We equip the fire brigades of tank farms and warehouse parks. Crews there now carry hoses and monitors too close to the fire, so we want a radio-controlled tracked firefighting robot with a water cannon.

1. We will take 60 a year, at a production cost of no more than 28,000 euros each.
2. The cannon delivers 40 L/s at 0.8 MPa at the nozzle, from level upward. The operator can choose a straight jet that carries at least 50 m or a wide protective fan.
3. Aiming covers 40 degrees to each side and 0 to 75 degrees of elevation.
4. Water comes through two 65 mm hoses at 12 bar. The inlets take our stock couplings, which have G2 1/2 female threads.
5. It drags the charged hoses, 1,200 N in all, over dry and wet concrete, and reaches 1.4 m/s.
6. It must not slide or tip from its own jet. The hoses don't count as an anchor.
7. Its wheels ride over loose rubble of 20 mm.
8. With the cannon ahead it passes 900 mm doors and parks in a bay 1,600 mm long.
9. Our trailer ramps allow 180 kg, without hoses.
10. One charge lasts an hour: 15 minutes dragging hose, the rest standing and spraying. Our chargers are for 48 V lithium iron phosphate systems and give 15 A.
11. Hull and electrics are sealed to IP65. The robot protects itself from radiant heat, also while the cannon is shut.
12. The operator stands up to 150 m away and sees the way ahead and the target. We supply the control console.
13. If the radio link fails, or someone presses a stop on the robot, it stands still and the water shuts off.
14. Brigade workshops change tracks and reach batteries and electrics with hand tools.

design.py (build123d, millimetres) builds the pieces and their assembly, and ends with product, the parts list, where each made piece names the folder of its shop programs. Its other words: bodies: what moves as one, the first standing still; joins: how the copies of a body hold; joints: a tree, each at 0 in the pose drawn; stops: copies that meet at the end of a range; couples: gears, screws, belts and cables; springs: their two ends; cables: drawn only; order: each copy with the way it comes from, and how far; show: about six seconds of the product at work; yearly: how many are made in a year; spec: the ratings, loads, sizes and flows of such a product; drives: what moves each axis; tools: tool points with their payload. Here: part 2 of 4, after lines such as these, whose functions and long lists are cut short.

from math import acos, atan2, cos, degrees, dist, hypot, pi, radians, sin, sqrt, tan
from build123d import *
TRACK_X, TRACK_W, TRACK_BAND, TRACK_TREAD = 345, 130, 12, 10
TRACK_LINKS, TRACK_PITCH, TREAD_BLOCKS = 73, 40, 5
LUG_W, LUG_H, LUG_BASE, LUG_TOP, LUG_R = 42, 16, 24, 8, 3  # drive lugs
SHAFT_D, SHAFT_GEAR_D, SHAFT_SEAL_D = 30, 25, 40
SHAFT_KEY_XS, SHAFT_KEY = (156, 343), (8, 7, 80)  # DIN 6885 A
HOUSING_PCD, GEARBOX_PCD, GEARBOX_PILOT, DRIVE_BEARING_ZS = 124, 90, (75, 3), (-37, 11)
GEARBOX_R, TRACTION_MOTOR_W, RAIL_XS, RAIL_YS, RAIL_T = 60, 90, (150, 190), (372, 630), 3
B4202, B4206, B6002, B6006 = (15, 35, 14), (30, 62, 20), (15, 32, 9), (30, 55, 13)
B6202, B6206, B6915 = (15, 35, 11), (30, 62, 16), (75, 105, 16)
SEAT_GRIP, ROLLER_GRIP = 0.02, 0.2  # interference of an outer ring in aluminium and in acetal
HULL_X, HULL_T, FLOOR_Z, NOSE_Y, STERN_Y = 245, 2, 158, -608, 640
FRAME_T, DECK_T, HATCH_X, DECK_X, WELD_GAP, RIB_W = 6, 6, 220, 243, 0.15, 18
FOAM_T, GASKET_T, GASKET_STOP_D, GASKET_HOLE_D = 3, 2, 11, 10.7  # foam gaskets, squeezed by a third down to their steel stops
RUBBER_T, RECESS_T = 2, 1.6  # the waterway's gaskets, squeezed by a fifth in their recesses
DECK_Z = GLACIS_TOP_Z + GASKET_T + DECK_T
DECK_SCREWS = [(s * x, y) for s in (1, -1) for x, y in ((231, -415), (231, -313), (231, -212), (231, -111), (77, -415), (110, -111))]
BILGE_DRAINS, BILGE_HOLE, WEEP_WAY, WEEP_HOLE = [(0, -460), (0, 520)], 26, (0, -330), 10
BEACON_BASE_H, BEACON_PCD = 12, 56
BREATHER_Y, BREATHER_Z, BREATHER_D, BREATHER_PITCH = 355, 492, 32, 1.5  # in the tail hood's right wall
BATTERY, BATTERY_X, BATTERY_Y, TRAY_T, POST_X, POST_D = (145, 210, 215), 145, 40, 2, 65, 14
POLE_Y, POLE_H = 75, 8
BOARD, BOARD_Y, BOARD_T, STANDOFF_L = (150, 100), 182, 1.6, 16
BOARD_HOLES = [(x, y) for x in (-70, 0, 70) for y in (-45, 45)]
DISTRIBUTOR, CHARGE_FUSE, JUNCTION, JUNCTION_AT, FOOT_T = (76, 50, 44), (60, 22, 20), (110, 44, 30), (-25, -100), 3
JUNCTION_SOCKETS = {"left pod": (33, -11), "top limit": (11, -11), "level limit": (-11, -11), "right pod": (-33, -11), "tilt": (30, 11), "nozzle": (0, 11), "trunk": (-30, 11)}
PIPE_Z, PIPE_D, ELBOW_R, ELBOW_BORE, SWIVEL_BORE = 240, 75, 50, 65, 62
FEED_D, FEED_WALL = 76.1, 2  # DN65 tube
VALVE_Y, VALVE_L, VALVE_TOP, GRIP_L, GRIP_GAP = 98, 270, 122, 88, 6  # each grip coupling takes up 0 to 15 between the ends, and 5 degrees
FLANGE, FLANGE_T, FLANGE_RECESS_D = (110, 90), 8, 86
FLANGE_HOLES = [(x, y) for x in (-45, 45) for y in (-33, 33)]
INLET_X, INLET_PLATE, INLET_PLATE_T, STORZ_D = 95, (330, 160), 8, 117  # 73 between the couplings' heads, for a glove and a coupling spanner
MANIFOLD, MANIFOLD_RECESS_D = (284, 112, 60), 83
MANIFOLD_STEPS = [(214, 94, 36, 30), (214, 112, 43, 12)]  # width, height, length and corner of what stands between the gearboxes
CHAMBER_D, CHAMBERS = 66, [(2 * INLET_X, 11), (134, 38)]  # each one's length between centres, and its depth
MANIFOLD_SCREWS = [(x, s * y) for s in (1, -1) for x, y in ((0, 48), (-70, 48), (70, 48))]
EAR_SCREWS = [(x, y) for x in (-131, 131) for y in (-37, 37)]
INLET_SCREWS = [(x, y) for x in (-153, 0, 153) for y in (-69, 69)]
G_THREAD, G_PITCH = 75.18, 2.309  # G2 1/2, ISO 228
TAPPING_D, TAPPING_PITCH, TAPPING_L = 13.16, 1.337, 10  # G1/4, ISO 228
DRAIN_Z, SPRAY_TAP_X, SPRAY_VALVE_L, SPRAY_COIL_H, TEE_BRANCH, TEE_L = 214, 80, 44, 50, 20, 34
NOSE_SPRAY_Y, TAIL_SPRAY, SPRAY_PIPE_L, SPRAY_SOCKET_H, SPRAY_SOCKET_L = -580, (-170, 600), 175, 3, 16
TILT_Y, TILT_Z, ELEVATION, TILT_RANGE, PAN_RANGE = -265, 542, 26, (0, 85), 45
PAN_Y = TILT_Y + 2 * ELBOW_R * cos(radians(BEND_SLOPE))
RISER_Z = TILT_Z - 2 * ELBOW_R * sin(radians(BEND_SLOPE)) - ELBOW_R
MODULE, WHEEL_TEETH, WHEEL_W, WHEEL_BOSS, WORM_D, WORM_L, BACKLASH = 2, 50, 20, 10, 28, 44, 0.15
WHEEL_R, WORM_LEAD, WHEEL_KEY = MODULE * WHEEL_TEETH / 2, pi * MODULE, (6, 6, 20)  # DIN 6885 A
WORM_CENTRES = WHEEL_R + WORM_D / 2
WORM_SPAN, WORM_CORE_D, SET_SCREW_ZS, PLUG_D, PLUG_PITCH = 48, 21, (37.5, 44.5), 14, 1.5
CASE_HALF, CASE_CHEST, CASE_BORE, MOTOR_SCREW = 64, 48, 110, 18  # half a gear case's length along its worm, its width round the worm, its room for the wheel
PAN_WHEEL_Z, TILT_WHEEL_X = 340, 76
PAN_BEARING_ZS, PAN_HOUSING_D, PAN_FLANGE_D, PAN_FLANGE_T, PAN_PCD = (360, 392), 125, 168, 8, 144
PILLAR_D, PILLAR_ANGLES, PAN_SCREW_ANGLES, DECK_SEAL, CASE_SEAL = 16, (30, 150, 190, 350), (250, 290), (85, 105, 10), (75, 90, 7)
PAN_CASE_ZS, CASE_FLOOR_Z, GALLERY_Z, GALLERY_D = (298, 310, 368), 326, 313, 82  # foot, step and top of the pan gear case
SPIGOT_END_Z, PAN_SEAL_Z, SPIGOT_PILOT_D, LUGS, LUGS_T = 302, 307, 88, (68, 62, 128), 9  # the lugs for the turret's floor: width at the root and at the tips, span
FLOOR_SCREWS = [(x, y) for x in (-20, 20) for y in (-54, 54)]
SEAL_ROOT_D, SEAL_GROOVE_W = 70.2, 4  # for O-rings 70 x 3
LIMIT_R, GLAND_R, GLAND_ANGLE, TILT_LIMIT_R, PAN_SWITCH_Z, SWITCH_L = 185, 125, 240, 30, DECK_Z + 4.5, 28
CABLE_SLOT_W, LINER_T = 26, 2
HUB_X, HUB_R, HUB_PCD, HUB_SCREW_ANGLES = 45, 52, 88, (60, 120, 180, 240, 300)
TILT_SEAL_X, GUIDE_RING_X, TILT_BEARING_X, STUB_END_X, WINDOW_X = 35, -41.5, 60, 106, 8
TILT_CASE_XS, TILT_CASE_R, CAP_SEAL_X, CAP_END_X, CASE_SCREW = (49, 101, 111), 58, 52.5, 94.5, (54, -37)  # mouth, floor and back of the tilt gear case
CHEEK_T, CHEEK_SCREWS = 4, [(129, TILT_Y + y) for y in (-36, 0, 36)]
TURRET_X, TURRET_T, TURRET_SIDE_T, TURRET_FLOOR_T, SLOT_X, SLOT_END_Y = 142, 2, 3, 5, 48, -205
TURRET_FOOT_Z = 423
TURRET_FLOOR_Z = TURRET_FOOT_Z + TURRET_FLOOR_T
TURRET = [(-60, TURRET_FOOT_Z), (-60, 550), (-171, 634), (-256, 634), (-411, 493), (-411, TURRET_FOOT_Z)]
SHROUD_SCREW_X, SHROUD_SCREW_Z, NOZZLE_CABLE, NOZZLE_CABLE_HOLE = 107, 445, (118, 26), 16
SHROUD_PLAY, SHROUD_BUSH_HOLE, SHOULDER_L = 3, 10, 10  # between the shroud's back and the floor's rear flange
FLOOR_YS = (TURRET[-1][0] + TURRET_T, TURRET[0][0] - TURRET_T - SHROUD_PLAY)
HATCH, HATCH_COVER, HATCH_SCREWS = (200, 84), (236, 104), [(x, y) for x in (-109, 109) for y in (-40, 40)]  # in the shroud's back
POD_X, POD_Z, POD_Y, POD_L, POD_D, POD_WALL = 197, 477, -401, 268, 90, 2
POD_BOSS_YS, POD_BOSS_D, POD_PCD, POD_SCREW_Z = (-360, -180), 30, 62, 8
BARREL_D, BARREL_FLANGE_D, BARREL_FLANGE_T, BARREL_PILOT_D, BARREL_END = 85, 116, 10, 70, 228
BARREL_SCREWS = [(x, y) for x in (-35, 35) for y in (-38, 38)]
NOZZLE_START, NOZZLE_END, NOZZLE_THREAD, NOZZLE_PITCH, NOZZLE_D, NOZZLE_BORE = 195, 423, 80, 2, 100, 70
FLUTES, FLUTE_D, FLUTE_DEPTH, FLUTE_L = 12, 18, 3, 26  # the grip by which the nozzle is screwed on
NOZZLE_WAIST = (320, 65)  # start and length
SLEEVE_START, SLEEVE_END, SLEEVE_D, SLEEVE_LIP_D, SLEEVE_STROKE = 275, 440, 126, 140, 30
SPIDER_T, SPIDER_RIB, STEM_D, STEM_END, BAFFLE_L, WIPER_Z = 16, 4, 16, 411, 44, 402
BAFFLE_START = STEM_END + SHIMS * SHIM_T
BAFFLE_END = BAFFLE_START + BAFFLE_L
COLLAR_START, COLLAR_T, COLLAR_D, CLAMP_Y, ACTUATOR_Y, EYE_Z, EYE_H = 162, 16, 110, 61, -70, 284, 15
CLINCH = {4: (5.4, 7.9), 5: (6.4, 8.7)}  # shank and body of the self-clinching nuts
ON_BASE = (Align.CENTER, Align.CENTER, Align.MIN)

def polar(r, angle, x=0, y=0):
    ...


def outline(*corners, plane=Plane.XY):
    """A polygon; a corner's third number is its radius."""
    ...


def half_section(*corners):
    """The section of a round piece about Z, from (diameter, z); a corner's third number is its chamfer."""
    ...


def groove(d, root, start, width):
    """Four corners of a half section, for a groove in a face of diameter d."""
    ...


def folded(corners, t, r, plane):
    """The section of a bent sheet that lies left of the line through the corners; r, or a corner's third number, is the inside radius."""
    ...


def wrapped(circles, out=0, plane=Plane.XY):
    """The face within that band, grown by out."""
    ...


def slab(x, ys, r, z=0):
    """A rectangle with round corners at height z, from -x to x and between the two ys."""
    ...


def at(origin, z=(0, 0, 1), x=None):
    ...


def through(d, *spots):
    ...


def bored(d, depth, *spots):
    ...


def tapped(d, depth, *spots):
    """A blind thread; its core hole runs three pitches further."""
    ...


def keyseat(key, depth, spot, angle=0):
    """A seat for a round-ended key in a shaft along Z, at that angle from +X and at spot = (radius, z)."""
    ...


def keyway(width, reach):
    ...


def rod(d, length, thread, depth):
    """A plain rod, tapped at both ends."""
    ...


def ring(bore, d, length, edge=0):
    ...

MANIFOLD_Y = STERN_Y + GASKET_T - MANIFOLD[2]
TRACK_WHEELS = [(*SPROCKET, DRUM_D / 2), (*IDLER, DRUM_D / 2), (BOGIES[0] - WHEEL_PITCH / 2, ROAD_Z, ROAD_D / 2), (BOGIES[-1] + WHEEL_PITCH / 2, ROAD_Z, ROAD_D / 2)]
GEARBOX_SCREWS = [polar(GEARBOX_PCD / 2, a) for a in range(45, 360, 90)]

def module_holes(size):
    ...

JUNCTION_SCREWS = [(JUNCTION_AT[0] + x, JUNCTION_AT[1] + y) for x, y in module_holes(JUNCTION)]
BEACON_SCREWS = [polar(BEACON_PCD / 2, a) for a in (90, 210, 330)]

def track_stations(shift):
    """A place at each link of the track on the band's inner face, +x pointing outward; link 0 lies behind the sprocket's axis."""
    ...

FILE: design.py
def make_track():
    outside = TRACK_BAND + TRACK_TREAD
    with BuildPart() as p:
        envelope, inside = wrapped(TRACK_WHEELS, outside), wrapped(TRACK_WHEELS)
        notch = outline((TRACK_BAND + 1, -6), (outside + 1, -11), (outside + 1, 11), (TRACK_BAND + 1, 6))
        foot = LUG_BASE / 2 + (LUG_BASE - LUG_TOP) / LUG_H
        lug = outline((2, -foot), (2, foot), (-LUG_H, LUG_TOP / 2, LUG_R), (-LUG_H, -LUG_TOP / 2, LUG_R))
        with BuildSketch():
            add(envelope)
            add(inside, mode=Mode.SUBTRACT)
            with Locations(*track_stations(0.5)):
                add(notch, mode=Mode.SUBTRACT)
        extrude(amount=TRACK_W / 2, both=True)
        sipe = wrapped(TRACK_WHEELS, outside + 2) - wrapped(TRACK_WHEELS, outside - 4)
        extrude([(Pos(Z=(k / TREAD_BLOCKS - 0.5) * TRACK_W) * sipe).face() for k in range(1, TREAD_BLOCKS)], 2.5, both=True, mode=Mode.SUBTRACT)
        extrude([(spot * lug).face() for spot in track_stations(0)], LUG_W / 2, both=True)
    return p.part


# ---------------------------------------------------------------- waterway

GRIP_YS = [VALVE_Y + s * (VALVE_L + GRIP_GAP) / 2 for s in (-1, 1)]
PIPE_START, STUB_START = GRIP_YS[1] + GRIP_GAP / 2, PAN_Y + ELBOW_R
PIPE_L, STUB_L = MANIFOLD_Y - PIPE_START, round(GRIP_YS[0] - GRIP_GAP / 2 - STUB_START)


def make_manifold():
    """It gathers the two inlets, under which its ears reach behind the gearboxes; z = 0 is the face toward the pipe."""
    length, start = MANIFOLD[2], 0
    with BuildPart() as p:
        for w, h, end, corner in (*MANIFOLD_STEPS, (*MANIFOLD, 12)):
            extrude(slab(w / 2, (-h / 2, h / 2), corner, start), end - start)
            start = end
        for d, centres, depth in (*[(CHAMBER_D, *chamber) for chamber in CHAMBERS], (MANIFOLD_RECESS_D, 2 * INLET_X, RECESS_T)):
            with BuildSketch(Plane.XY.offset(length)):
                SlotCenterToCenter(centres, d)
            extrude(amount=-depth, mode=Mode.SUBTRACT)
        through(ELBOW_BORE, (0, 0))
        bored(FLANGE_RECESS_D, RECESS_T, at((0, 0, 0), (0, 0, -1)))
        tapped(8, 14, *[at((x, y, 0), (0, 0, -1)) for x, y in FLANGE_HOLES])
        tapped(8, 17, *[(x, y, length) for x, y in MANIFOLD_SCREWS])
        through(8, *EAR_SCREWS)
        through(TAPPING_D, (SPRAY_TAP_X, 0))  # for the cooling spray
    return p.part


def make_inlet_plate():
    with BuildPart() as p:
        extrude(slab(INLET_PLATE[0] / 2, (-INLET_PLATE[1] / 2, INLET_PLATE[1] / 2), 12), INLET_PLATE_T)
        through(70.3, (INLET_X, 0), (-INLET_X, 0))
        through(9, *MANIFOLD_SCREWS, *EAR_SCREWS)
        through(6.6, *INLET_SCREWS)
        through(TAPPING_D, (0, DRAIN_Z - PIPE_Z))  # the drain cock stands between the couplings, which guard it
    return p.part


def make_manifold_gasket():
    with BuildPart() as p:
        with BuildSketch():
            SlotCenterToCenter(2 * INLET_X, MANIFOLD_RECESS_D - 0.5)
            SlotCenterToCenter(2 * INLET_X, CHAMBER_D + 5, mode=Mode.SUBTRACT)
        extrude(amount=RUBBER_T)
    return p.part


def make_inlet_gasket():
    with BuildPart() as p:
        with BuildSketch():
            RectangleRounded(*INLET_PLATE, 12)
            RectangleRounded(MANIFOLD[0] + 2, MANIFOLD[1] + 2, 12, mode=Mode.SUBTRACT)
        extrude(amount=FOAM_T)
        through(GASKET_HOLE_D, *INLET_SCREWS)
    return p.part


NIPPLE_SHOULDER, NIPPLE_THREAD = 8, (13, 28)


def make_inlet_nipple():  # G2 1/2 male
    start, end = NIPPLE_THREAD
    with BuildPart() as p:
        revolve(half_section((SWIVEL_BORE, -INLET_PLATE_T), (70, -INLET_PLATE_T, 0.5), (70, 0), (80, 0), (80, NIPPLE_SHOULDER), (71.5, NIPPLE_SHOULDER), (71.5, start), (G_THREAD, start),
                             (G_THREAD, end, 1.5), (SWIVEL_BORE, end)), Axis.Z)
    return p.part


def pipe_flange(bore):
    with BuildPart() as p:
        extrude(slab(FLANGE[0] / 2, (-FLANGE[1] / 2, FLANGE[1] / 2), 10), FLANGE_T)
        through(bore, (0, 0))
        through(9, *FLANGE_HOLES)
    return p.part


def make_pipe_flange():
    return pipe_flange(FEED_D + 0.3)


def make_elbow_flange():
    return pipe_flange(ELBOW_BORE)


def make_flange_gasket():
    return ring(ELBOW_BORE + 5, FLANGE_RECESS_D - 0.5, RUBBER_T)


def make_feed_pipe():
    return ring(FEED_D - 2 * FEED_WALL, FEED_D, PIPE_L)


def make_feed_stub():
    return ring(FEED_D - 2 * FEED_WALL, FEED_D, STUB_L)


def make_elbow():
    with BuildPart() as p:
        with BuildSketch(Plane.XZ):
            with Locations((ELBOW_R, 0)):
                Circle(PIPE_D / 2)
                Circle(ELBOW_BORE / 2, mode=Mode.SUBTRACT)
        revolve(axis=Axis.Z, revolution_arc=90)
    return p.part


# ---------------------------------------------------------------- pan and tilt

PILLAR_L = DECK_Z - DECK_T - PAN_CASE_ZS[2]
PAN_CLIP_Z, TILT_CLIP_X = PAN_WHEEL_Z - WHEEL_W / 2, TILT_WHEEL_X + WHEEL_W / 2
PAN_KEY_Z, TILT_KEY_X, CAP_FLANGE_X = PAN_WHEEL_Z + WHEEL_BOSS / 2, TILT_WHEEL_X - WHEEL_BOSS / 2, TILT_WHEEL_X - WHEEL_W / 2 - WHEEL_BOSS
CASE_SEAL_Z, DECK_SEAL_Z = CASE_FLOOR_Z - CASE_SEAL[2], DECK_Z + PAN_FLANGE_T - DECK_SEAL[2]
CHEST_V, PLUG_U, WEEP_Z = -WORM_CENTRES - CASE_CHEST / 2, sum(SET_SCREW_ZS) / 2, (GALLERY_Z + CASE_SEAL_Z) / 2
MOTOR_SCREWS = [(i * MOTOR_SCREW, j * MOTOR_SCREW) for i in (1, -1) for j in (1, -1)]
PAN_SCREWS = [polar(PAN_PCD / 2, a) for a in PILLAR_ANGLES + PAN_SCREW_ANGLES]
HUB_SCREWS = [polar(HUB_PCD / 2, a) for a in HUB_SCREW_ANGLES]
CASE_SCREWS = [(s * CASE_SCREW[0], CASE_SCREW[1]) for s in (1, -1)]
TILT_SWITCHES = [polar(TILT_LIMIT_R, 90 - a) for a in TILT_RANGE]
SWIVEL_D, WHEEL_SEAT_D = PIPE_D - 0.3, PIPE_D - 0.05  # the swivels' lands, which never touch their bores; the wheels' seats


def worm_bore(z):
    """In a gear case whose wheel turns about Z: the worm's bore along X, with a circlip groove at each end, and the gearmotor's screws."""
    d, centre = B6202[1] - SEAT_GRIP, at((0, -WORM_CENTRES, z), (1, 0, 0), (0, 1, 0))
    end = (*groove(d, 37, WORM_SPAN + B6202[2], 1.6), (d, CASE_HALF - 0.5), (d + 1, CASE_HALF), (0, CASE_HALF))
    revolve(centre * half_section(*[(across, -along) for across, along in end[::-1]], *end), Axis(centre), mode=Mode.SUBTRACT)
    tapped(4, 12, *[centre * Pos(x, y, CASE_HALF) for x, y in MOTOR_SCREWS])


def make_pan_gear_case():
    """It is centred on the pan housing and carries the worm and the water swivel's bore. What passes the O-ring leaves by the gallery under the lip seal."""
    (foot, step, top), corner, pilot = PAN_CASE_ZS, 4, PAN_HOUSING_D
    side = [(CASE_HALF - corner, CHEST_V + corner, corner), (CASE_HALF + 11, -36, -11), (*PAN_SCREWS[3], 9), (*PAN_SCREWS[0], 9)]
    with BuildPart() as p:
        extrude(wrapped([*side, (0, 0, 68), *[(-x, y, r) for x, y, r in side[::-1]]], plane=Plane.XY.offset(step)), top - step)
        extrude(slab(FLANGE[0] / 2, (-FLANGE[1] / 2, FLANGE[1] / 2), 10, foot), step - foot)
        revolve(half_section((0, foot), (FLANGE_RECESS_D, foot), (FLANGE_RECESS_D, foot + RECESS_T), (ELBOW_BORE, foot + RECESS_T), (ELBOW_BORE, SPIGOT_END_Z - 0.5), (PIPE_D, SPIGOT_END_Z - 0.5),
                             (PIPE_D, GALLERY_Z, 1.5), (GALLERY_D, GALLERY_Z), (GALLERY_D, CASE_SEAL_Z), (CASE_SEAL[1], CASE_SEAL_Z), (CASE_SEAL[1], CASE_FLOOR_Z, 0.5), (CASE_BORE, CASE_FLOOR_Z),
                             (CASE_BORE, PAN_BEARING_ZS[0] - 0.5), (pilot, PAN_BEARING_ZS[0] - 0.5), (pilot, top - 0.5), (pilot + 1, top), (0, top)), Axis.Z, mode=Mode.SUBTRACT)
        worm_bore(PAN_WHEEL_Z)
        through(9, *PAN_SCREWS[:4])
        tapped(8, 14, *[at((x, y, foot), (0, 0, -1)) for x, y in FLANGE_HOLES])
        bored(PLUG_D, CASE_CHEST / 2, at((PLUG_U, CHEST_V, PAN_WHEEL_Z), (0, -1, 0)))
        weep = at((0, CHEST_V, WEEP_Z), (0, -1, 0))
        bored(6, 8, weep)
        bored(5, -CHEST_V - GALLERY_D / 2 + 1, weep)
    return p.part


def make_pillar():
    return rod(PILLAR_D, PILLAR_L, 8, 18)


def make_pan_housing():
    """z = 0 is the underside of its flange, on the deck. A shaft seal shuts it above the bearings."""
    low, upper, d, top = PAN_BEARING_ZS[0] - DECK_Z, PAN_BEARING_ZS[1] - DECK_Z, B6915[1] - SEAT_GRIP, PAN_FLANGE_T
    pilot = PAN_HOUSING_D - 0.1
    with BuildPart() as p:
        revolve(half_section((d, low, 0.5), (pilot, low, 1), (pilot, 0), (PAN_FLANGE_D, 0), (PAN_FLANGE_D, top, 0.5), (d, top, 0.5), (d, upper), (97, upper),
                             (97, low + B6915[2]), (d, low + B6915[2])), Axis.Z)
        with Locations(*[(x, y, top) for x, y in PAN_SCREWS]):
            CounterSinkHole(4.5, 9, counter_sink_angle=90)
    return p.part


TOOTH_PHASE = (90 + WHEEL_TEETH * (ELEVATION - 270)) % 360 / WHEEL_TEETH  # from a worm wheel's keyway back to a tooth
PAN_KEY_ANGLE, PAN_COLLAR_Z, SPIGOT_BEND = TOOTH_PHASE - 90, PAN_BEARING_ZS[1] + B6915[2], Axis((-ELBOW_R, 0, RISER_Z), (0, -1, 0))


def spigot_section():
    """The turned part of the pan spigot."""
    seat, collar = WHEEL_SEAT_D, PAN_COLLAR_Z
    return half_section((SWIVEL_BORE, SPIGOT_END_Z), (SWIVEL_D, SPIGOT_END_Z, 1.5), *groove(SWIVEL_D, SEAL_ROOT_D, PAN_SEAL_Z - SEAL_GROOVE_W / 2, SEAL_GROOVE_W), (SWIVEL_D, WEEP_Z),
                        (seat, WEEP_Z + 1), *groove(seat, 72, PAN_CLIP_Z - 2.65, 2.65), (seat, PAN_BEARING_ZS[0]), (PIPE_D, PAN_BEARING_ZS[0]), (PIPE_D, collar), (83, collar),
                        (DECK_SEAL[0], collar + 2), (DECK_SEAL[0], TURRET_FOOT_Z - 1), (SPIGOT_PILOT_D, TURRET_FOOT_Z - 1, 1), (SPIGOT_PILOT_D, TURRET_FLOOR_Z), (SWIVEL_BORE, TURRET_FLOOR_Z))


def lugs_outline(z):
    root, tip, span = (size / 2 for size in LUGS)
    return outline((root, 0), (tip, span, 10), (-tip, span, 10), (-root, 0), (-tip, -span, 10), (tip, -span, 10), plane=Plane.XY.offset(z))


def make_pan_spigot():
    """It is cast in one with the first elbow and turned afterwards, and the turret's floor is screwed under its lugs, so that no weld lies near its seats."""
    with BuildPart() as p:
        extrude(lugs_outline(TURRET_FLOOR_Z), LUGS_T)
        revolve(half_section((0, TURRET_FLOOR_Z), (SPIGOT_PILOT_D, TURRET_FLOOR_Z), (PIPE_D - 2, TURRET_FLOOR_Z + 2), (0, TURRET_FLOOR_Z + 2)), Axis.Z)
        revolve(spigot_section(), Axis.Z)
        for d, mode in ((PIPE_D, Mode.ADD), (SWIVEL_BORE, Mode.SUBTRACT)):
            with BuildSketch(Plane.XY.offset(RISER_Z)):
                Circle(d / 2)
            revolve(axis=SPIGOT_BEND, revolution_arc=90, mode=mode)
        fillet(p.edges().filter_by(GeomType.BSPLINE).filter_by_position(Axis.Z, TURRET_FLOOR_Z + LUGS_T - 0.1, TURRET_FLOOR_Z + LUGS_T + 0.1), 3)
        bored(6, LUGS_T, *[(x, y, TURRET_FLOOR_Z + LUGS_T) for x, y in FLOOR_SCREWS])
        keyseat(WHEEL_KEY, 3.5, (PIPE_D / 2, PAN_KEY_Z), PAN_KEY_ANGLE)
    return p.part


WORM_ROOT_D, WORM_TIP_D = WORM_D - 2.5 * MODULE, WORM_D + 2 * MODULE


def worm_gap(d):
    """The width of the worm's groove at diameter d."""
    return WORM_LEAD / 2 + BACKLASH + (d - WORM_D) * tan(radians(20))


def make_worm():  # single start, right hand, from quenched and tempered bar
    z, span, end, over = WORM_L / 2, WORM_SPAN, WORM_SPAN + B6202[2] + 1, WORM_TIP_D + 1
    with BuildPart() as p:
        revolve(half_section((0, -end), (B6202[0], -end, 0.5), (B6202[0], -span), (WORM_CORE_D, -span), (WORM_CORE_D, -z), (WORM_TIP_D, -z, 2), (WORM_TIP_D, z, 2), (WORM_CORE_D, z),
                             (WORM_CORE_D, span), (B6202[0], span), (B6202[0], end, 0.5), (0, end)), Axis.Z)
        gap = half_section((WORM_ROOT_D, -worm_gap(WORM_ROOT_D) / 2), (over, -worm_gap(over) / 2), (over, worm_gap(over) / 2), (WORM_ROOT_D, worm_gap(WORM_ROOT_D) / 2))
        with BuildLine(mode=Mode.PRIVATE) as path:
            Helix(WORM_LEAD, WORM_LEAD, WORM_D / 2)
        turn = sweep(gap, path.line, is_frenet=True, mode=Mode.PRIVATE)
        for k in range(-4, 4):
            add(Pos(Z=k * WORM_LEAD) * turn, mode=Mode.SUBTRACT)
        bored(10, 28, (0, 0, end))
        bored(5, WORM_CORE_D / 2, *[at((-WORM_CORE_D / 2, 0, z), (-1, 0, 0)) for z in SET_SCREW_ZS])
    return p.part


BORE_END = ((0, SWIVEL_BORE / 2 + 2), (SWIVEL_BORE, SWIVEL_BORE / 2, 3))  # as the core leaves it


def swivel_section():
    """The turned part of the trunnion. The outer O-ring lies on its stepped end, where the hub cap shuts it in."""
    d, wall, seat, clip, step = SWIVEL_D, HUB_X - 3, TILT_BEARING_X, TILT_BEARING_X + B6006[2], TILT_SEAL_X - SEAL_GROOVE_W / 2
    return half_section((SWIVEL_BORE, -ELBOW_R), (d, -ELBOW_R), *groove(d, PIPE_D - 3, GUIDE_RING_X - 2.1, 4.2), *groove(d, SEAL_ROOT_D, -step - SEAL_GROOVE_W, SEAL_GROOVE_W), (d, step, 0.3),
                        (SEAL_ROOT_D, step), (SEAL_ROOT_D, wall, 1.5), (36, wall), (36, seat), (B6006[0], seat), *groove(B6006[0], 28.6, clip, 1.6), (B6006[0], clip + 4),
                        (B6006[0] - 0.04, clip + 4), (B6006[0] - 0.04, STUB_END_X, 1), (0, STUB_END_X), *BORE_END)


def make_trunnion():
    """The fixed tube of the tilt swivel, cast in one with the last elbow, so that no weld lies near its seats. Its window looks toward +X, in the U-bend's plane."""
    with BuildPart() as p:
        revolve(swivel_section(), Axis.Z)
        with BuildSketch(Plane.XY.offset(-ELBOW_R)):
            Circle(PIPE_D / 2)
            Circle(SWIVEL_BORE / 2, mode=Mode.SUBTRACT)
        revolve(axis=Axis((-ELBOW_R, 0, -ELBOW_R), (0, 1, 0)), revolution_arc=90)
        with BuildSketch(Plane.YZ.offset(WINDOW_X)):
            RectangleRounded(PIPE_D + 25, SWIVEL_BORE - 2, 10)
        extrude(amount=PIPE_D, mode=Mode.SUBTRACT)
        tapped(12, 20, (0, 0, STUB_END_X))
    return p.part


CAP_WEEP_X, CAP_WEEP_ANGLE = HUB_X + 2.5, 150


def make_hub_cap():
    """It shuts the outer O-ring in, holds the bearing that locates the hub, and carries the worm wheel. A weep hole keeps water from the bearing."""
    nose, flange, d, seat = TILT_SEAL_X + SEAL_GROOVE_W / 2, CASE_BORE - 0.4, B6006[1] - SEAT_GRIP, TILT_BEARING_X
    with BuildPart() as p:
        revolve(half_section((SEAL_ROOT_D + 0.3, nose, 0.3), (WHEEL_SEAT_D, nose, 0.3), (WHEEL_SEAT_D, HUB_X), (flange, HUB_X), *groove(flange, 105.2, CAP_SEAL_X - 2, SEAL_GROOVE_W),
                             (flange, CAP_FLANGE_X, 0.3), (WHEEL_SEAT_D, CAP_FLANGE_X), *groove(WHEEL_SEAT_D, 72, TILT_CLIP_X, 2.65), (WHEEL_SEAT_D, CAP_END_X, 1), (48, CAP_END_X),
                             (48, seat + B6006[2]), (d, seat + B6006[2]), *groove(d, 58, seat, -2.15), (d, HUB_X - 1, 0.5), (SEAL_ROOT_D + 0.3, HUB_X - 1)), Axis.Z)
        through(5.5, *HUB_SCREWS)
        bored(9.5, 5.5, *[(x, y, CAP_FLANGE_X) for x, y in HUB_SCREWS])
        keyseat(WHEEL_KEY, 3.5, (PIPE_D / 2, TILT_KEY_X))
        tapped(5, 10, (0, -TILT_LIMIT_R, CAP_END_X))
        bored(3, flange / 2, at((*polar(flange / 2 + 1, CAP_WEEP_ANGLE), CAP_WEEP_X), (*polar(1, CAP_WEEP_ANGLE), 0)))
    return p.part


def make_tilt_gear_case():
    """It is centred on the trunnion's end, so the worm's centre distance is machined, and shuts the gears in grease. +Z points outboard, +X aft."""
    (mouth, floor, back), x, corner = TILT_CASE_XS, CASE_HALF - 4, 4
    side = [(x, CHEST_V + corner, corner), (x, -30, corner)]
    with BuildPart() as p:
        extrude(wrapped([*side, (0, 0, TILT_CASE_R), *[(-u, v, r) for u, v, r in side[::-1]]], plane=Plane.XY.offset(mouth)), back - mouth)
        revolve(half_section((0, mouth), (CASE_BORE + 2, mouth), (CASE_BORE, mouth + 1), (CASE_BORE, floor), (B6006[0], floor, 0.5), (B6006[0], STUB_END_X), (13, STUB_END_X), (13, back), (0, back)),
                Axis.Z, mode=Mode.SUBTRACT)
        worm_bore(TILT_WHEEL_X)
        bored(12, back - floor, *[(u, v, back) for u, v in TILT_SWITCHES])
        bored(PLUG_D, back - TILT_WHEEL_X, (PLUG_U, -WORM_CENTRES, back))
        tapped(8, 16, *[(u, v, back) for u, v in CASE_SCREWS])
    return p.part


def make_cheek():
    """It ties the tilt gear case to the turret's floor. Its holes are 2.5 oversize and take up the gooseneck's weld tolerance."""
    x, foot, top = TILT_CASE_XS[2], TURRET_FLOOR_Z, TILT_Z + CASE_SCREW[1] + 13
    with BuildPart() as p:
        extrude(folded([(x, top), (x, foot), (TURRET_X - 2, foot)], CHEEK_T, CHEEK_T, Plane.XZ.offset(-TILT_Y)), 70, both=True)
        edge = [(50, foot - 1), (50, foot + 24), (68, top - 24, 10), (68, top, 8)]
        extrude(outline(*[(TILT_Y + y, *rest) for y, *rest in edge], *[(TILT_Y - y, *rest) for y, *rest in edge[::-1]], plane=Plane.YZ), TURRET_X, mode=Mode.INTERSECT)
        through(10.5, *[at((0, TILT_Y + u, TILT_Z + v), (1, 0, 0)) for u, v in CASE_SCREWS])
        through(20, *[at((0, TILT_Y + s * PLUG_U, TILT_Z - WORM_CENTRES), (1, 0, 0)) for s in (1, -1)])
        through(8.5, *CHEEK_SCREWS)
    return p.part


def cable_slot(width, z):
    """The turret cable's way through the floor; it runs 3 degrees past each end of the pan."""
    with BuildSketch(Plane.XY.offset(z)) as slot:
        SlotArc(Edge.make_circle(GLAND_R, start_angle=GLAND_ANGLE - PAN_RANGE - 3, end_angle=GLAND_ANGLE + PAN_RANGE + 3), width)
    return slot.sketch

def make_turret_floor():
    """The shroud is drawn against its front flange, and stands clear of the rear one."""
    (front, back), x, high = FLOOR_YS, TURRET_X - 1, SHROUD_SCREW_Z + 10
    with BuildPart() as p:
        extrude(folded([(front, high), (front, TURRET_FOOT_Z), (back, TURRET_FOOT_Z), (back, high)], TURRET_FLOOR_T, TURRET_FLOOR_T, Plane.YZ), x, both=True)
        chamfer(p.edges().filter_by(Axis.Y).group_by(Axis.Z)[-1], 8)
        through(SPIGOT_PILOT_D + 0.3, (0, PAN_Y))
        with Locations(*[at((x, PAN_Y + y, TURRET_FOOT_Z), (0, 0, -1)) for x, y in FLOOR_SCREWS]):
            CounterSinkHole(3.3, 6.75, counter_sink_angle=90)
        through(6, *CHEEK_SCREWS)
        through(5, (0, PAN_Y - LIMIT_R))
        through(4, *JUNCTION_SCREWS)
        through(16, *[(x, y) for x, y in DECK_SCREWS if abs(x) < TURRET_X and y > front])  # the driver's way to the deck
        through(5, *[at((x, 0, SHROUD_SCREW_Z), (0, 1, 0)) for x in (SHROUD_SCREW_X, -SHROUD_SCREW_X)])
        extrude(Pos(Y=PAN_Y) * cable_slot(CABLE_SLOT_W, TURRET_FOOT_Z), TURRET_FLOOR_T, mode=Mode.SUBTRACT)
    return p.part


SLOPE_ANGLE = atan2(TURRET[3][1] - TURRET[4][1], TURRET[3][0] - TURRET[4][0])
SLOPE = Plane((0, *TURRET[4]), x_dir=(1, 0, 0), z_dir=(0, -sin(SLOPE_ANGLE), cos(SLOPE_ANGLE)))
BACK_SLOPE = Plane((Vector(0, *TURRET[1]) + Vector(0, *TURRET[2])) / 2, x_dir=(1, 0, 0), z_dir=(0, TURRET[2][1] - TURRET[1][1], TURRET[1][0] - TURRET[2][0]))


def make_shroud():
    """Front, roof and back of the turret; the barrel rises in its slot."""
    start, length = 8, dist(TURRET[3], TURRET[4]) + 2
    with BuildPart() as p:
        extrude(folded(TURRET, TURRET_T, TURRET_T, Plane.YZ), TURRET_X, both=True)
        with BuildSketch(SLOPE):
            with Locations((0, start + SLOT_X)):
                Circle(SLOT_X)
                Rectangle(2 * SLOT_X, length - start - SLOT_X, align=(Align.CENTER, Align.MIN))
            with Locations(NOZZLE_CABLE):
                Circle(NOZZLE_CABLE_HOLE / 2)
        extrude(amount=-10, mode=Mode.SUBTRACT)
        with BuildSketch(BACK_SLOPE):  # the hatch through which the turret's leads are plugged
            RectangleRounded(*HATCH, 12)
            with Locations(*HATCH_SCREWS):
                Circle(CLINCH[5][0] / 2)
        extrude(amount=-TURRET_T, mode=Mode.SUBTRACT)
        extrude(slab(SLOT_X, (TURRET[3][0] - 20, SLOT_END_Y), 12, TURRET[3][1] + 1), -10, mode=Mode.SUBTRACT)
        for d, y, out in ((5.5, TURRET[-1][0], -1), (SHROUD_BUSH_HOLE, TURRET[0][0], 1)):
            bored(d, TURRET_T, *[at((x, y, SHROUD_SCREW_Z), (0, out, 0)) for x in (SHROUD_SCREW_X, -SHROUD_SCREW_X)])
    return p.part


def make_shroud_cover():
    with BuildPart() as p:
        with BuildSketch():
            RectangleRounded(*HATCH_COVER, 8)
        extrude(amount=TURRET_T)
        through(5.5, *HATCH_SCREWS)
    return p.part


def make_shroud_side():
    with BuildPart() as p:
        extrude(outline(TURRET[0], *[(*c, 2 * TURRET_T) for c in TURRET[1:-1]], TURRET[-1]), TURRET_SIDE_T)
        through(POD_BOSS_D + 0.25, *[(y, POD_Z) for y in POD_BOSS_YS])
    return p.part


POD_BORE, POD_BOSS_BORE, POD_BOSS_L = POD_D - 2 * POD_WALL, 24, 16
POD_SCREWS = [polar(POD_PCD / 2, a) for a in range(0, 360, 60)]


def make_pod_tube():
    with BuildPart() as p:
        revolve(half_section((POD_BORE, 0), (POD_D, 0), (POD_D, POD_L), (POD_BORE, POD_L)), Axis.Z)
        bored(POD_BOSS_D + 0.25, POD_D / 2, *[at((POD_D / 2, 0, y - POD_Y), (1, 0, 0)) for y in POD_BOSS_YS])
        through(4.5, at((0, 0, POD_SCREW_Z), (0, 1, 0)))
    return p.part


def make_pod_boss():
    """It joins pod and shroud; the camera's cable runs through the rear one."""
    return ring(POD_BOSS_BORE, POD_BOSS_D, POD_BOSS_L)


def make_pod_end():
    with BuildPart() as p:
        revolve(half_section((0, -5), (POD_BORE - 0.4, -5, 0.5), (POD_BORE - 0.4, 0), (POD_D, 0), (POD_D, 3, 1.5), (0, 3)), Axis.Z)
    return p.part


def make_pod_cap():
    """z = 0 lies on the tube's front end."""
    spigot = POD_BORE - 0.4
    with BuildPart() as p:
        revolve(half_section((44, -4, 1), (POD_D, -4, 1.5), (POD_D, 0), (spigot, 0), (spigot, 15, 1), (75, 15, 0.5), (75, 0), (44, 0)), Axis.Z)
        through(4.5, *POD_SCREWS)
        through(4, at((0, 0, POD_SCREW_Z), (0, 1, 0)))
    return p.part


# ---------------------------------------------------------------- cannon; +Z runs along the barrel from the tilt axis

PILOT_Z, PILOT_SEAL_Z, NOSE_SEAL_Z = HUB_R - 10, HUB_R - 5, BARREL_END - 6
BARREL_THREAD, NOZZLE_THREAD_END = (NOZZLE_START + 4, NOZZLE_START + 15), NOZZLE_START + 16
FLUTE_SPOTS = [polar((COLLAR_D + FLUTE_D) / 2 - FLUTE_DEPTH, k * 360 / FLUTES) for k in range(FLUTES)]
STEM_START, SLEEVE_FLAT = BARREL_END + SPIDER_T, ACTUATOR_Y + EYE_H / 2


def make_tilt_hub():
    with BuildPart() as p:
        with BuildSketch(Plane.YZ):
            Circle(HUB_R)
            Rectangle(2 * HUB_R, HUB_R, align=(Align.CENTER, Align.MIN))
        extrude(amount=HUB_X, both=True)
        through(PIPE_D, at((0, 0, 0), (1, 0, 0)))
        chamfer(p.edges().filter_by(GeomType.CIRCLE).filter_by(lambda e: abs(e.radius - PIPE_D / 2) < 0.01), 1.2)
        bored(SWIVEL_BORE, HUB_R, (0, 0, HUB_R))
        revolve(half_section((0, PILOT_Z - 0.5), (BARREL_PILOT_D, PILOT_Z - 0.5), (BARREL_PILOT_D, HUB_R - 1.2), (BARREL_PILOT_D + 2.4, HUB_R), (0, HUB_R)), Axis.Z, mode=Mode.SUBTRACT)
        tapped(6, 12, *[(x, y, HUB_R) for x, y in BARREL_SCREWS])
        tapped(5, 15, *[at((HUB_X, -v, u), (1, 0, 0)) for u, v in HUB_SCREWS])
    return p.part


def make_barrel():
    pilot, flange, (start, end) = BARREL_PILOT_D - 0.1, HUB_R + BARREL_FLANGE_T, BARREL_THREAD
    with BuildPart() as p:
        revolve(half_section((SWIVEL_BORE, PILOT_Z), (pilot, PILOT_Z, 1), *groove(pilot, 66.8, PILOT_SEAL_Z - 1.4, 2.8), (pilot, HUB_R), (BARREL_FLANGE_D, HUB_R), (BARREL_FLANGE_D, flange, 1),
                             (BARREL_D, flange), (BARREL_D, NOZZLE_START), (77, NOZZLE_START), (77, start), (NOZZLE_THREAD, start), (NOZZLE_THREAD, end, 1.5), (SWIVEL_D, end),
                             *groove(SWIVEL_D, SEAL_ROOT_D, NOSE_SEAL_Z - 2, SEAL_GROOVE_W), (SWIVEL_D, BARREL_END, 1), (SWIVEL_BORE, BARREL_END)), Axis.Z)
        Box(2 * HUB_X, 2 * BARREL_FLANGE_D, 2 * BARREL_END, mode=Mode.INTERSECT)
        through(6.6, *BARREL_SCREWS)
    return p.part


def collar_outline():
    with BuildSketch() as s:
        Circle(COLLAR_D / 2)
        with Locations((0, ACTUATOR_Y + 10)):
            SlotOverall(44, 24, rotation=90)
        with Locations((0, CLAMP_Y - 6)):
            RectangleRounded(30, 28, 3)
        fillet(s.vertices().filter_by(lambda v: abs(Vector(v).length - COLLAR_D / 2) < 0.01 and abs(v.X) < 20), 5)
    return s.sketch


def make_collar():
    """A clamp on the barrel: the actuator stands on its lower lug."""
    with BuildPart() as p:
        with BuildSketch():
            add(collar_outline())
            Circle(BARREL_D / 2, mode=Mode.SUBTRACT)
            Rectangle(7, COLLAR_D, align=(Align.CENTER, Align.MIN), mode=Mode.SUBTRACT)
        extrude(amount=COLLAR_T)
        through(6.6, (0, ACTUATOR_Y))
        bored(6.6, 15, at((15, CLAMP_Y, COLLAR_T / 2), (1, 0, 0)))
        bored(6, 15, at((-15, CLAMP_Y, COLLAR_T / 2), (-1, 0, 0)))
    return p.part


def make_nozzle_body():
    land, skirt, relief = NOZZLE_D - 0.25, SLEEVE_START - 1, NOZZLE_THREAD_END + 4
    with BuildPart() as p:
        revolve(half_section((NOZZLE_THREAD, NOZZLE_START), (COLLAR_D, NOZZLE_START, 2), (COLLAR_D, skirt, 1), (land, skirt), *groove(land, 82, *NOZZLE_WAIST), *groove(land, 95.2, WIPER_Z - 2, SEAL_GROOVE_W),
                             (land, NOZZLE_END, 2), (NOZZLE_BORE, NOZZLE_END, 0.5), (NOZZLE_BORE, STEM_START), (PIPE_D, STEM_START), (PIPE_D, relief, 1), (81, relief),
                             (81, NOZZLE_THREAD_END), (NOZZLE_THREAD, NOZZLE_THREAD_END)), Axis.Z)
        bored(FLUTE_D, FLUTE_L, *[(x, y, NOZZLE_START + FLUTE_L) for x, y in FLUTE_SPOTS])
    return p.part


def make_spider():  # it straightens the stream and holds the stem
    with BuildPart() as p:
        with BuildSketch(mode=Mode.PRIVATE) as windows:
            Circle(32)
            Circle(STEM_D / 2 + 1, mode=Mode.SUBTRACT)
            with PolarLocations(20, 3):
                Rectangle(40, SPIDER_RIB, mode=Mode.SUBTRACT)
            fillet(windows.vertices().filter_by(lambda v: abs(v.Y) > 1), 4.5)
        Cylinder(PIPE_D / 2 - 0.15, SPIDER_T, align=ON_BASE)
        extrude(windows.sketch, SPIDER_T, mode=Mode.SUBTRACT)
        through(8.5, (0, 0))
    return p.part


def make_stem():
    return rod(STEM_D, STEM_END - STEM_START, 8, 16)


BAFFLE_SEAT = BAFFLE_START + 26


def make_baffle():
    """The water leaves between its cone and the body's lip as a fan of 110 degrees. The gap of 6.4 has 1340 mm2 and discharges 0.75 of it: 40 L/s at 0.8 MPa."""
    lip = BAFFLE_START + 19.5
    with BuildPart() as p:
        revolve(half_section((8.4, BAFFLE_START), (20, BAFFLE_START), (76, lip), (76, lip + 4), (64, lip + 4), (64, BAFFLE_END, 2), (18, BAFFLE_END), (18, BAFFLE_SEAT), (8.4, BAFFLE_SEAT)), Axis.Z)
    return p.part


def make_sleeve():
    lip = SLEEVE_END - 16
    with BuildPart() as p:
        revolve(half_section((NOZZLE_D, SLEEVE_START, 1.5), (SLEEVE_D, SLEEVE_START, 2), (SLEEVE_D, lip - 7), (SLEEVE_LIP_D, lip), (SLEEVE_LIP_D, SLEEVE_END, 2), (122, SLEEVE_END),
                             (NOZZLE_D, SLEEVE_END - 11)), Axis.Z)
        with Locations((0, SLEEVE_FLAT, SLEEVE_START)):
            Box(40, 5, 20, align=(Align.CENTER, Align.MAX, Align.MIN), mode=Mode.SUBTRACT)
        bored(6, 20, at((0, SLEEVE_FLAT, EYE_Z), (0, -1, 0)))
    return p.part


def make_controller_board():
    with BuildPart() as p:
        extrude(slab(BOARD[0] / 2, (-BOARD[1] / 2, BOARD[1] / 2), 3), BOARD_T)
        through(3.2, *BOARD_HOLES)
    return p.part


# ---------------------------------------------------------------- bought parts

def make_cap_screw(d, length):
    head, key = {3: (5.5, 2.5), 4: (7, 3), 5: (8.5, 4), 6: (10, 5), 8: (13, 6), 12: (18, 10)}[d]
    with BuildPart() as p:
        revolve(half_section((0, -length), (d, -length, min(0.12 * d, 0.6)), (d, 0), (head, 0), (head, d, d / 10), (0, d)), Axis.Z)
        hex_socket(key, d, 0.55 * d)
    return p.part


def make_button_screw(d, length):
    head, key, high = *{4: (7.6, 2.5), 5: (9.5, 3), 6: (10.5, 4), 8: (14, 5), 10: (17.5, 6)}[d], 0.55 * d
    with BuildPart() as p:
        revolve(half_section((0, -length), (d, -length, min(0.12 * d, 0.6)), (d, 0), (head, 0), (head, 0.15 * high), (0.9 * head, 0.4 * high), (1.2 * key, high), (0, high)), Axis.Z)
        hex_socket(key, high, 0.6 * high)
    return p.part


def make_countersunk_screw(d, length):
    with BuildPart() as p:
        revolve(half_section((0, -length), (d, -length, d / 10), (d, -0.62 * d), (2.24 * d, 0), (0, 0)), Axis.Z)
        hex_socket({6: 4, 8: 5, 10: 6}[d], 0, 0.44 * d)
    return p.part


def make_hexagon_screw(d, length):
    with BuildPart() as p:
        revolve(half_section((0, -length), (d, -length, 0.6), (d, 0), (0, 0)), Axis.Z)
        extrude(hexagon(1.5 * d, 0), 0.625 * d)
    return p.part


def make_shoulder_screw():  # z = 0 is the shoulder's face
    top = SHOULDER_L + 4.5
    with BuildPart() as p:
        revolve(half_section((0, -9.5), (5, -9.5, 0.6), (5, 0), (6, 0), (6, SHOULDER_L), (10, SHOULDER_L), (10, top, 0.5), (0, top)), Axis.Z)
        hex_socket(3, top, 2.5)
    return p.part


def make_set_screw(d, length):
    with BuildPart() as p:
        revolve(half_section((0, -length), (d, -length, 0.6), (d, 0), (0, 0)), Axis.Z)
        hex_socket(d / 2, 0, 2.3)
    return p.part


def hexagon(flats, z):
    return outline(*[polar(flats / sqrt(3), a) for a in range(0, 360, 60)], plane=Plane.XY.offset(z))


def hex_socket(flats, top, depth):
    extrude(hexagon(flats, top), -depth, mode=Mode.SUBTRACT)


def make_nut(d, flats, high, collar=0):
    with BuildPart() as p:
        extrude(hexagon(flats, 0), high)
        if collar:
            Cylinder(flats / 2 - 1, high + collar, align=ON_BASE)
        through(d, (0, 0))
    return p.part


def make_clinch_nut(d):
    shank, body = CLINCH[d]
    with BuildPart() as p:
        revolve(half_section((d, -0.9), (shank, -0.9), (shank, 0), (body, 0), (body, 2), (d, 2)), Axis.Z)
    return p.part


def make_inner_ring(bearing):
    bore, d, w = bearing
    return ring(bore, bore + 0.32 * (d - bore), w)


def make_outer_ring(bearing):
    bore, d, w = bearing
    with BuildPart() as p:
        inside = bore + 0.32 * (d - bore) + 0.1
        revolve(half_section((inside, 0), (d, 0, 0.3), (d, w, 0.3), (inside, w)), Axis.Z)
    return p.part


def make_circlip(bore, d, t):
    with BuildPart() as p:
        revolve(half_section((bore, 0), (d, 0), (d, t), (bore, t)), Axis.Z, 330)
    return p.part


def make_o_ring(bore, cord):
    with BuildPart() as p:
        Torus((bore + cord) / 2, cord / 2)
    return p.part


def make_key(size):
    with BuildPart() as p:
        with BuildSketch(Plane((0, 0, 0), x_dir=(0, 0, 1), z_dir=(1, 0, 0))):
            SlotOverall(size[2], size[0])
        extrude(amount=size[1])
    return p.part


def make_grommet(hole, t, bore):
    with BuildPart() as p:
        revolve(half_section((bore, -t - 1.5), (hole + 4, -t - 1.5, 0.7), *groove(hole + 4, hole, -t, t), (hole + 4, 1.5, 0.7), (bore, 1.5)), Axis.Z)
    return p.part


def make_cable_bush(hole, t, bore):  # slit, so that it goes on behind the plug
    with BuildPart() as p:
        revolve(half_section((bore, -1.5), (hole + 4, -1.5, 0.7), (hole + 4, 0), (hole, 0), (hole, t + 1, 0.7), (bore, t + 1)), Axis.Z)
    return p.part


def make_screw_plug():
    with BuildPart() as p:
        revolve(half_section((0, -8), (PLUG_D, -8, 0.6), (PLUG_D, 0), (0, 0)), Axis.Z)
        hex_socket(7, 0, 4)
    return p.part


def make_gland():
    with BuildPart() as p:
        revolve(half_section((10, -8), (16, -8), (16, 0), (16, 5.5), (21.2, 5.5), (21.2, 20), (15.2, 25), (10, 25)), Axis.Z)
        extrude(hexagon(19, 0), 3.5)
        bored(10, 4, (0, 0, 4))
    return p.part


def make_traction_gearmotor():
    """Gearbox, motor and brake; z = 0 is the mounting face and the motor lies along +X."""
    r, w, (pilot, pilot_l) = GEARBOX_R, TRACTION_MOTOR_W / 2, GEARBOX_PILOT
    with BuildPart() as p:
        extrude(outline((-r - 2, -r, 25), (70, -r, 6), (70, r, 6), (-r - 2, r, 25)), -93)
        extrude(outline((-w, -47 - w, 8), (w, -47 - w, 8), (w, w - 47, 8), (-w, w - 47, 8), plane=Plane.YZ.offset(70)), 160)
        with Locations(at((230, 0, -47), (1, 0, 0))):
            Cylinder(40, 62, align=ON_BASE)
        through(40.1, (0, 0))
        bored(58.2, 30.2, (0, 0, -34.9))
        revolve(half_section((0, -6), (56, -6), (56, -pilot_l - 1), (pilot, -pilot_l - 1), (pilot, -1), (pilot + 2, 0), (0, 0)), Axis.Z, mode=Mode.SUBTRACT)
        bored(8, 18, *GEARBOX_SCREWS)
    return p.part


def make_traction_output():
    with BuildPart() as p:
        revolve(half_section((SHAFT_GEAR_D, -93), (40, -93), *groove(40, 58, -65, 30), (40, -6), (SHAFT_GEAR_D, -6, 1)), Axis.Z)
        keyway(SHAFT_KEY[0], SHAFT_GEAR_D / 2 + 3.3)
    return p.part


GEARMOTOR_L, GEARMOTOR_FLANGE_T = 112, 6


def make_gearmotor():
    with BuildPart() as p:
        revolve(half_section((0, 20), (10.1, 20), (10.1, -2), (B6202[1] - 0.1, -2), (B6202[1] - 0.1, 0), (42, 0), (42, 48), (40, 48), (40, GEARMOTOR_L, 2), (0, GEARMOTOR_L)), Axis.Z)
        extrude(slab(CASE_CHEST / 2, (-CASE_CHEST / 2, CASE_CHEST / 2), 4), GEARMOTOR_FLANGE_T)
        bored(10.1, 22, (0, 0, 20))
        through(4.5, *MOTOR_SCREWS)
    return p.part


def make_gearmotor_shaft():
    with BuildPart() as p:
        revolve(half_section((0, -30), (9.97, -30, 0.5), (9.97, 19.9), (0, 19.9)), Axis.Z)
        with Locations((4.5, 0, -12)):
            Box(2, 10, 20, align=(Align.MIN, Align.CENTER, Align.MAX), mode=Mode.SUBTRACT)
    return p.part


ACTUATOR_L, PISTON = 91, (45, 53)


def make_actuator():
    front = PISTON[1] + SLEEVE_STROKE
    with BuildPart() as p:
        revolve(half_section((0, 0), (24, 0, 1), (24, ACTUATOR_L, 2), (8.1, ACTUATOR_L), (8.1, front), (14.1, front), (14.1, PISTON[0]), (0, PISTON[0])), Axis.Z)
        bored(6, 12, at((0, 0, 0), (0, 0, -1)))
    return p.part


def make_actuator_rod():
    eye = EYE_Z - COLLAR_START - COLLAR_T
    with BuildPart() as p:
        revolve(half_section((0, PISTON[0]), (14, PISTON[0]), (14, PISTON[1]), (8, PISTON[1]), (8, eye), (0, eye)), Axis.Z)
        with Locations(at((0, 0, eye), (0, 1, 0))):
            Cylinder(7.5, EYE_H)
            Hole(3.1)
    return p.part


def make_proximity_switch():  # M12 x 1, its sensing face at z = 0
    with BuildPart() as p:
        revolve(half_section((0, -SWITCH_L), (9, -SWITCH_L), (9, 3 - SWITCH_L), (12, 3 - SWITCH_L), (12, 0, 0.5), (0, 0)), Axis.Z)
    return p.part


def make_coupling():  # Storz 65, lugs 81 apart, on G2 1/2
    with BuildPart() as p:
        revolve(half_section((G_THREAD, 0), (88, 0, 1), (88, 14), (STORZ_D, 18), (STORZ_D, 32, 1), (SWIVEL_BORE, 32), (SWIVEL_BORE, 20), (G_THREAD, 20)), Axis.Z)
        with Locations((0, 45, 32), (0, -45, 32)):
            Box(24, 9, 6, align=ON_BASE)
    return p.part


def make_drain_cock():  # its lever hangs below the couplings
    with BuildPart() as p:
        revolve(half_section((0, -INLET_PLATE_T), (TAPPING_D, -INLET_PLATE_T), (TAPPING_D, 0), (20, 0), (20, 34, 2), (0, 34)), Axis.Z)
        with Locations((0, 7, 34)):
            Box(12, 62, 4, align=(Align.CENTER, Align.MAX, Align.MIN))
    return p.part


MALE_END = ((0, -TAPPING_L), (TAPPING_D, -TAPPING_L, 0.6), (TAPPING_D, 0))  # G1/4


def make_spray_valve():  # drawn shut, its coil toward +Y
    with BuildPart() as p:
        revolve(half_section(*MALE_END, (0, 0)), Axis.Z)
        Box(26, 26, SPRAY_VALVE_L, align=ON_BASE)
        with Locations(at((0, 0, SPRAY_VALVE_L / 2), (0, 1, 0))):
            Cylinder(12, SPRAY_COIL_H, align=ON_BASE)
        bored(TAPPING_D, TAPPING_L + 1, (0, 0, SPRAY_VALVE_L))
    return p.part


def make_spray_tee():
    with BuildPart() as p:
        revolve(half_section(*MALE_END, (15, 0), (15, TEE_L, 1), (0, TEE_L)), Axis.Z)
        extrude(hexagon(17, 0), 6)
        with Locations(at((0, 0, TEE_BRANCH), (0, 1, 0))):
            Cylinder(7, TEE_BRANCH, align=ON_BASE)
    return p.part


def make_spray_socket():  # the panel's face is z = 0
    with BuildPart() as p:
        revolve(half_section((0, -SPRAY_SOCKET_L), (16, -SPRAY_SOCKET_L, 1), (16, -12), (22, -12), (22, 0), (27, 0), (27, SPRAY_SOCKET_H, 1), (0, SPRAY_SOCKET_H)), Axis.Z)
        bored(TAPPING_D, TAPPING_L + 1, (0, 0, SPRAY_SOCKET_H))
    return p.part


def make_spray_pipe():
    with BuildPart() as p:
        revolve(half_section(*MALE_END, (17, 0), (17, SPRAY_PIPE_L, 1), (0, SPRAY_PIPE_L)), Axis.Z)
        bored(TAPPING_D, TAPPING_L + 1, (0, 0, SPRAY_PIPE_L))
        through(8, (0, 0))
    return p.part


def make_spray_nozzle():  # its jet strikes the roof of the notch, and fans out toward +Y
    with BuildPart() as p:
        revolve(half_section(*MALE_END, (14, 0), (14, 14, 1.5), (0, 14)), Axis.Z)
        extrude(hexagon(15, 0), 4)
        with Locations((0, -2, 6)):
            Box(16, 10, 5, align=(Align.CENTER, Align.MIN, Align.MIN), mode=Mode.SUBTRACT)
        bored(3, TAPPING_L + 6, (0, 0, 6))
    return p.part


def make_breather():
    with BuildPart() as p:
        revolve(half_section((0, -10), (BREATHER_D, -10, 1), (BREATHER_D, 0), (40, 0), (40, 5), (34, 5), (34, 8), (40, 8), (40, 13, 2), (0, 13)), Axis.Z)
    return p.part


VALVE_BORE = FEED_D - 2 * FEED_WALL


def make_valve():
    """Body, tube ends and actuator; the water runs along Y."""
    with BuildPart() as p:
        with Locations(Rot(X=90)):
            Cylinder(FEED_D / 2, VALVE_L)
            Cylinder(47, 60)
        Cylinder(18, VALVE_TOP, align=ON_BASE)
        extrude(slab(40, (-55, 55), 10, VALVE_TOP), -60)
        through(VALVE_BORE, at((0, 0, 0), (0, 1, 0)))
        bored(12.1, 102, (0, 0, 56))
    return p.part


def make_valve_disc():  # drawn shut
    with BuildPart() as p:
        Sphere(VALVE_BORE / 2 - 0.03)
        Box(VALVE_BORE, 8, VALVE_BORE, mode=Mode.INTERSECT)
        with Locations((0, 0, 5)):
            Cylinder(6, 101.8)
    return p.part


def make_grip_coupling():
    """A steel sleeve with a rubber liner and two toothed rings, drawn shut by the two screws of its lock."""
    with BuildPart() as p:
        revolve(half_section((FEED_D, -GRIP_L / 2, 1), (94, -GRIP_L / 2, 3), (94, GRIP_L / 2, 3), (FEED_D, GRIP_L / 2, 1)), Axis.Z)
        with Locations((50, 22, 0), (50, -22, 0)):
            Box(28, 14, GRIP_L - 10)
        with Locations(*[at((56, 4, z), (0, 1, 0)) for z in (-20, 20)]):
            Cylinder(6, 70)
        through(FEED_D, (0, 0))
    return p.part


def make_bilge_drain():
    """A grommet whose flap opens downward only."""
    with BuildPart() as p:
        add(make_grommet(BILGE_HOLE, HULL_T, 18))
        revolve(half_section((0, -HULL_T - 4), (10, -HULL_T - 4), (24, -HULL_T - 2), (24, -HULL_T - 1.5), (0, -HULL_T - 1.5)), Axis.Z)
    return p.part


def make_hose_nipple():
    with BuildPart() as p:
        revolve(half_section((2.5, -5), (6, -5), (6, 0), (9, 0), (9, 4), (4.6, 4), (4.6, 13, 0.5), (2.5, 13)), Axis.Z)
    return p.part


def make_slot_liner():
    with BuildPart() as p:
        extrude(cable_slot(CABLE_SLOT_W + 8, -1.5), TURRET_FLOOR_T + 3)
        extrude(cable_slot(CABLE_SLOT_W + 10, 0) - cable_slot(CABLE_SLOT_W, 0), TURRET_FLOOR_T, mode=Mode.SUBTRACT)
        extrude(cable_slot(CABLE_SLOT_W - 2 * LINER_T, -1.5), TURRET_FLOOR_T + 3, mode=Mode.SUBTRACT)
    return p.part


def tooth_gap(z):
    """The section at z of the gap that a hob of the worm's form leaves, half a pitch from +X."""
    flanks, deepest = {}, sqrt((WORM_TIP_D / 2 + 0.25 * MODULE) ** 2 - z ** 2)
    for s in (1, -1):
        flanks[s] = []
        for y in (deepest, (deepest + 11) / 2, 11):
            r, depth = hypot(y, z), y - WORM_D / 2
            along = s * (WORM_LEAD - worm_gap(2 * r) + BACKLASH) / 2 + WORM_LEAD / (2 * pi) * atan2(z, y)
            contact = depth / (s * tan(radians(20)) * y / r + WORM_LEAD / (2 * pi) * z / r ** 2)
            angle = atan2(contact, WHEEL_R - depth) - (contact - along) / WHEEL_R
            flanks[s].append((*polar(WHEEL_R - depth if y == deepest else hypot(contact, WHEEL_R - depth), degrees(angle) + 180 / WHEEL_TEETH), z))
    return Face(Wire.make_polygon(flanks[1] + flanks[-1][::-1]))


def make_worm_wheel():  # throated round its worm; z = 0 is the middle of its rim
    z, throat = WHEEL_W / 2, WORM_D / 2 - MODULE
    with BuildPart() as p:
        revolve(half_section((PIPE_D, -z, 0.5), (2 * WHEEL_R + 3 * MODULE, -z), (2 * WHEEL_R + 3 * MODULE, z), (84, z), (84, z + WHEEL_BOSS), (PIPE_D, z + WHEEL_BOSS, 0.5)), Axis.Z)
        Torus(WORM_CENTRES, throat, mode=Mode.SUBTRACT)
        gap = loft([tooth_gap(k * (z + 0.1) / 2) for k in range(-2, 3)], mode=Mode.PRIVATE)
        add([Rot(Z=k * 360 / WHEEL_TEETH - TOOTH_PHASE) * gap for k in range(WHEEL_TEETH)], mode=Mode.SUBTRACT)
        keyway(WHEEL_KEY[0], PIPE_D / 2 + 2.8)
    return p.part


def make_battery():
    with BuildPart() as p:
        Box(*BATTERY, align=ON_BASE)
        chamfer(p.edges(), 4)
        with Locations((0, POLE_Y, BATTERY[2]), (0, -POLE_Y, BATTERY[2])):
            Cylinder(9, POLE_H, align=ON_BASE)
    return p.part


def make_module(size):  # a potted unit on a foot
    with BuildPart() as p:
        Box(size[0], size[1], FOOT_T, align=ON_BASE)
        Box(size[0] - 22, size[1], size[2], align=ON_BASE)
        through(4.5, *module_holes(size))
    return p.part


def make_junction_box():
    with BuildPart() as p:
        add(make_module(JUNCTION))
        with Locations(*[(x, y, JUNCTION[2]) for x, y in JUNCTION_SOCKETS.values()]):
            Cylinder(7, 10, align=ON_BASE)
    return p.part


def make_panel_unit(d, high, depth, waist=0):
    """A switch or socket with an M22 x 1 neck; the panel's face is z = 0."""
    head = [(waist, 0), (waist, high / 2), (d, high / 2)] if waist else [(d, 0)]
    with BuildPart() as p:
        revolve(half_section((0, -depth), (20, -depth), (20, -12), (22, -12), (22, 0), *head, (d, high, 3), (0, high)), Axis.Z)
    return p.part


def make_beacon():
    with BuildPart() as p:
        revolve(half_section((0, -14), (12, -14, 1), (12, 0), (69, 0), (69, 2.4), (77, 2.4), (77, 0), (90, 0), (90, BEACON_BASE_H, 2), (78, BEACON_BASE_H), (78, BEACON_BASE_H - 1.5), (81, BEACON_BASE_H - 1.5),
                             (81, BEACON_BASE_H - 3), (0, BEACON_BASE_H - 3)), Axis.Z)
        bored(4, 8, *[at((x, y, 0), (0, 0, -1)) for x, y in BEACON_SCREWS])
    return p.part


def make_beacon_lens():
    with BuildPart() as p:
        revolve(half_section((0, -3), (81, -3), (81, -1.5), (78, -1.5), (78, 0), (84, 0), (80, 48, 4), (0, 48)), Axis.Z)
    return p.part


def make_antenna_foot():
    with BuildPart() as p:
        revolve(half_section((0, -16), (12, -16), (12, 0), (15.2, 0), (15.2, 1.6), (20.8, 1.6), (20.8, 0), (24, 0), (24, 12), (18, 16), (18, 52), (10, 52), (10, 40), (0, 40)), Axis.Z)
    return p.part


def make_antenna_whip():
    coils = [corner for z in (140, 420) for corner in groove(3, 8, z, 48)]
    with BuildPart() as p:
        revolve(half_section((0, -10), (10, -10), (10, 0), (20, 0), (18, 55), (3, 88), *coils, (3, 670), (0, 670)), Axis.Z)
    return p.part
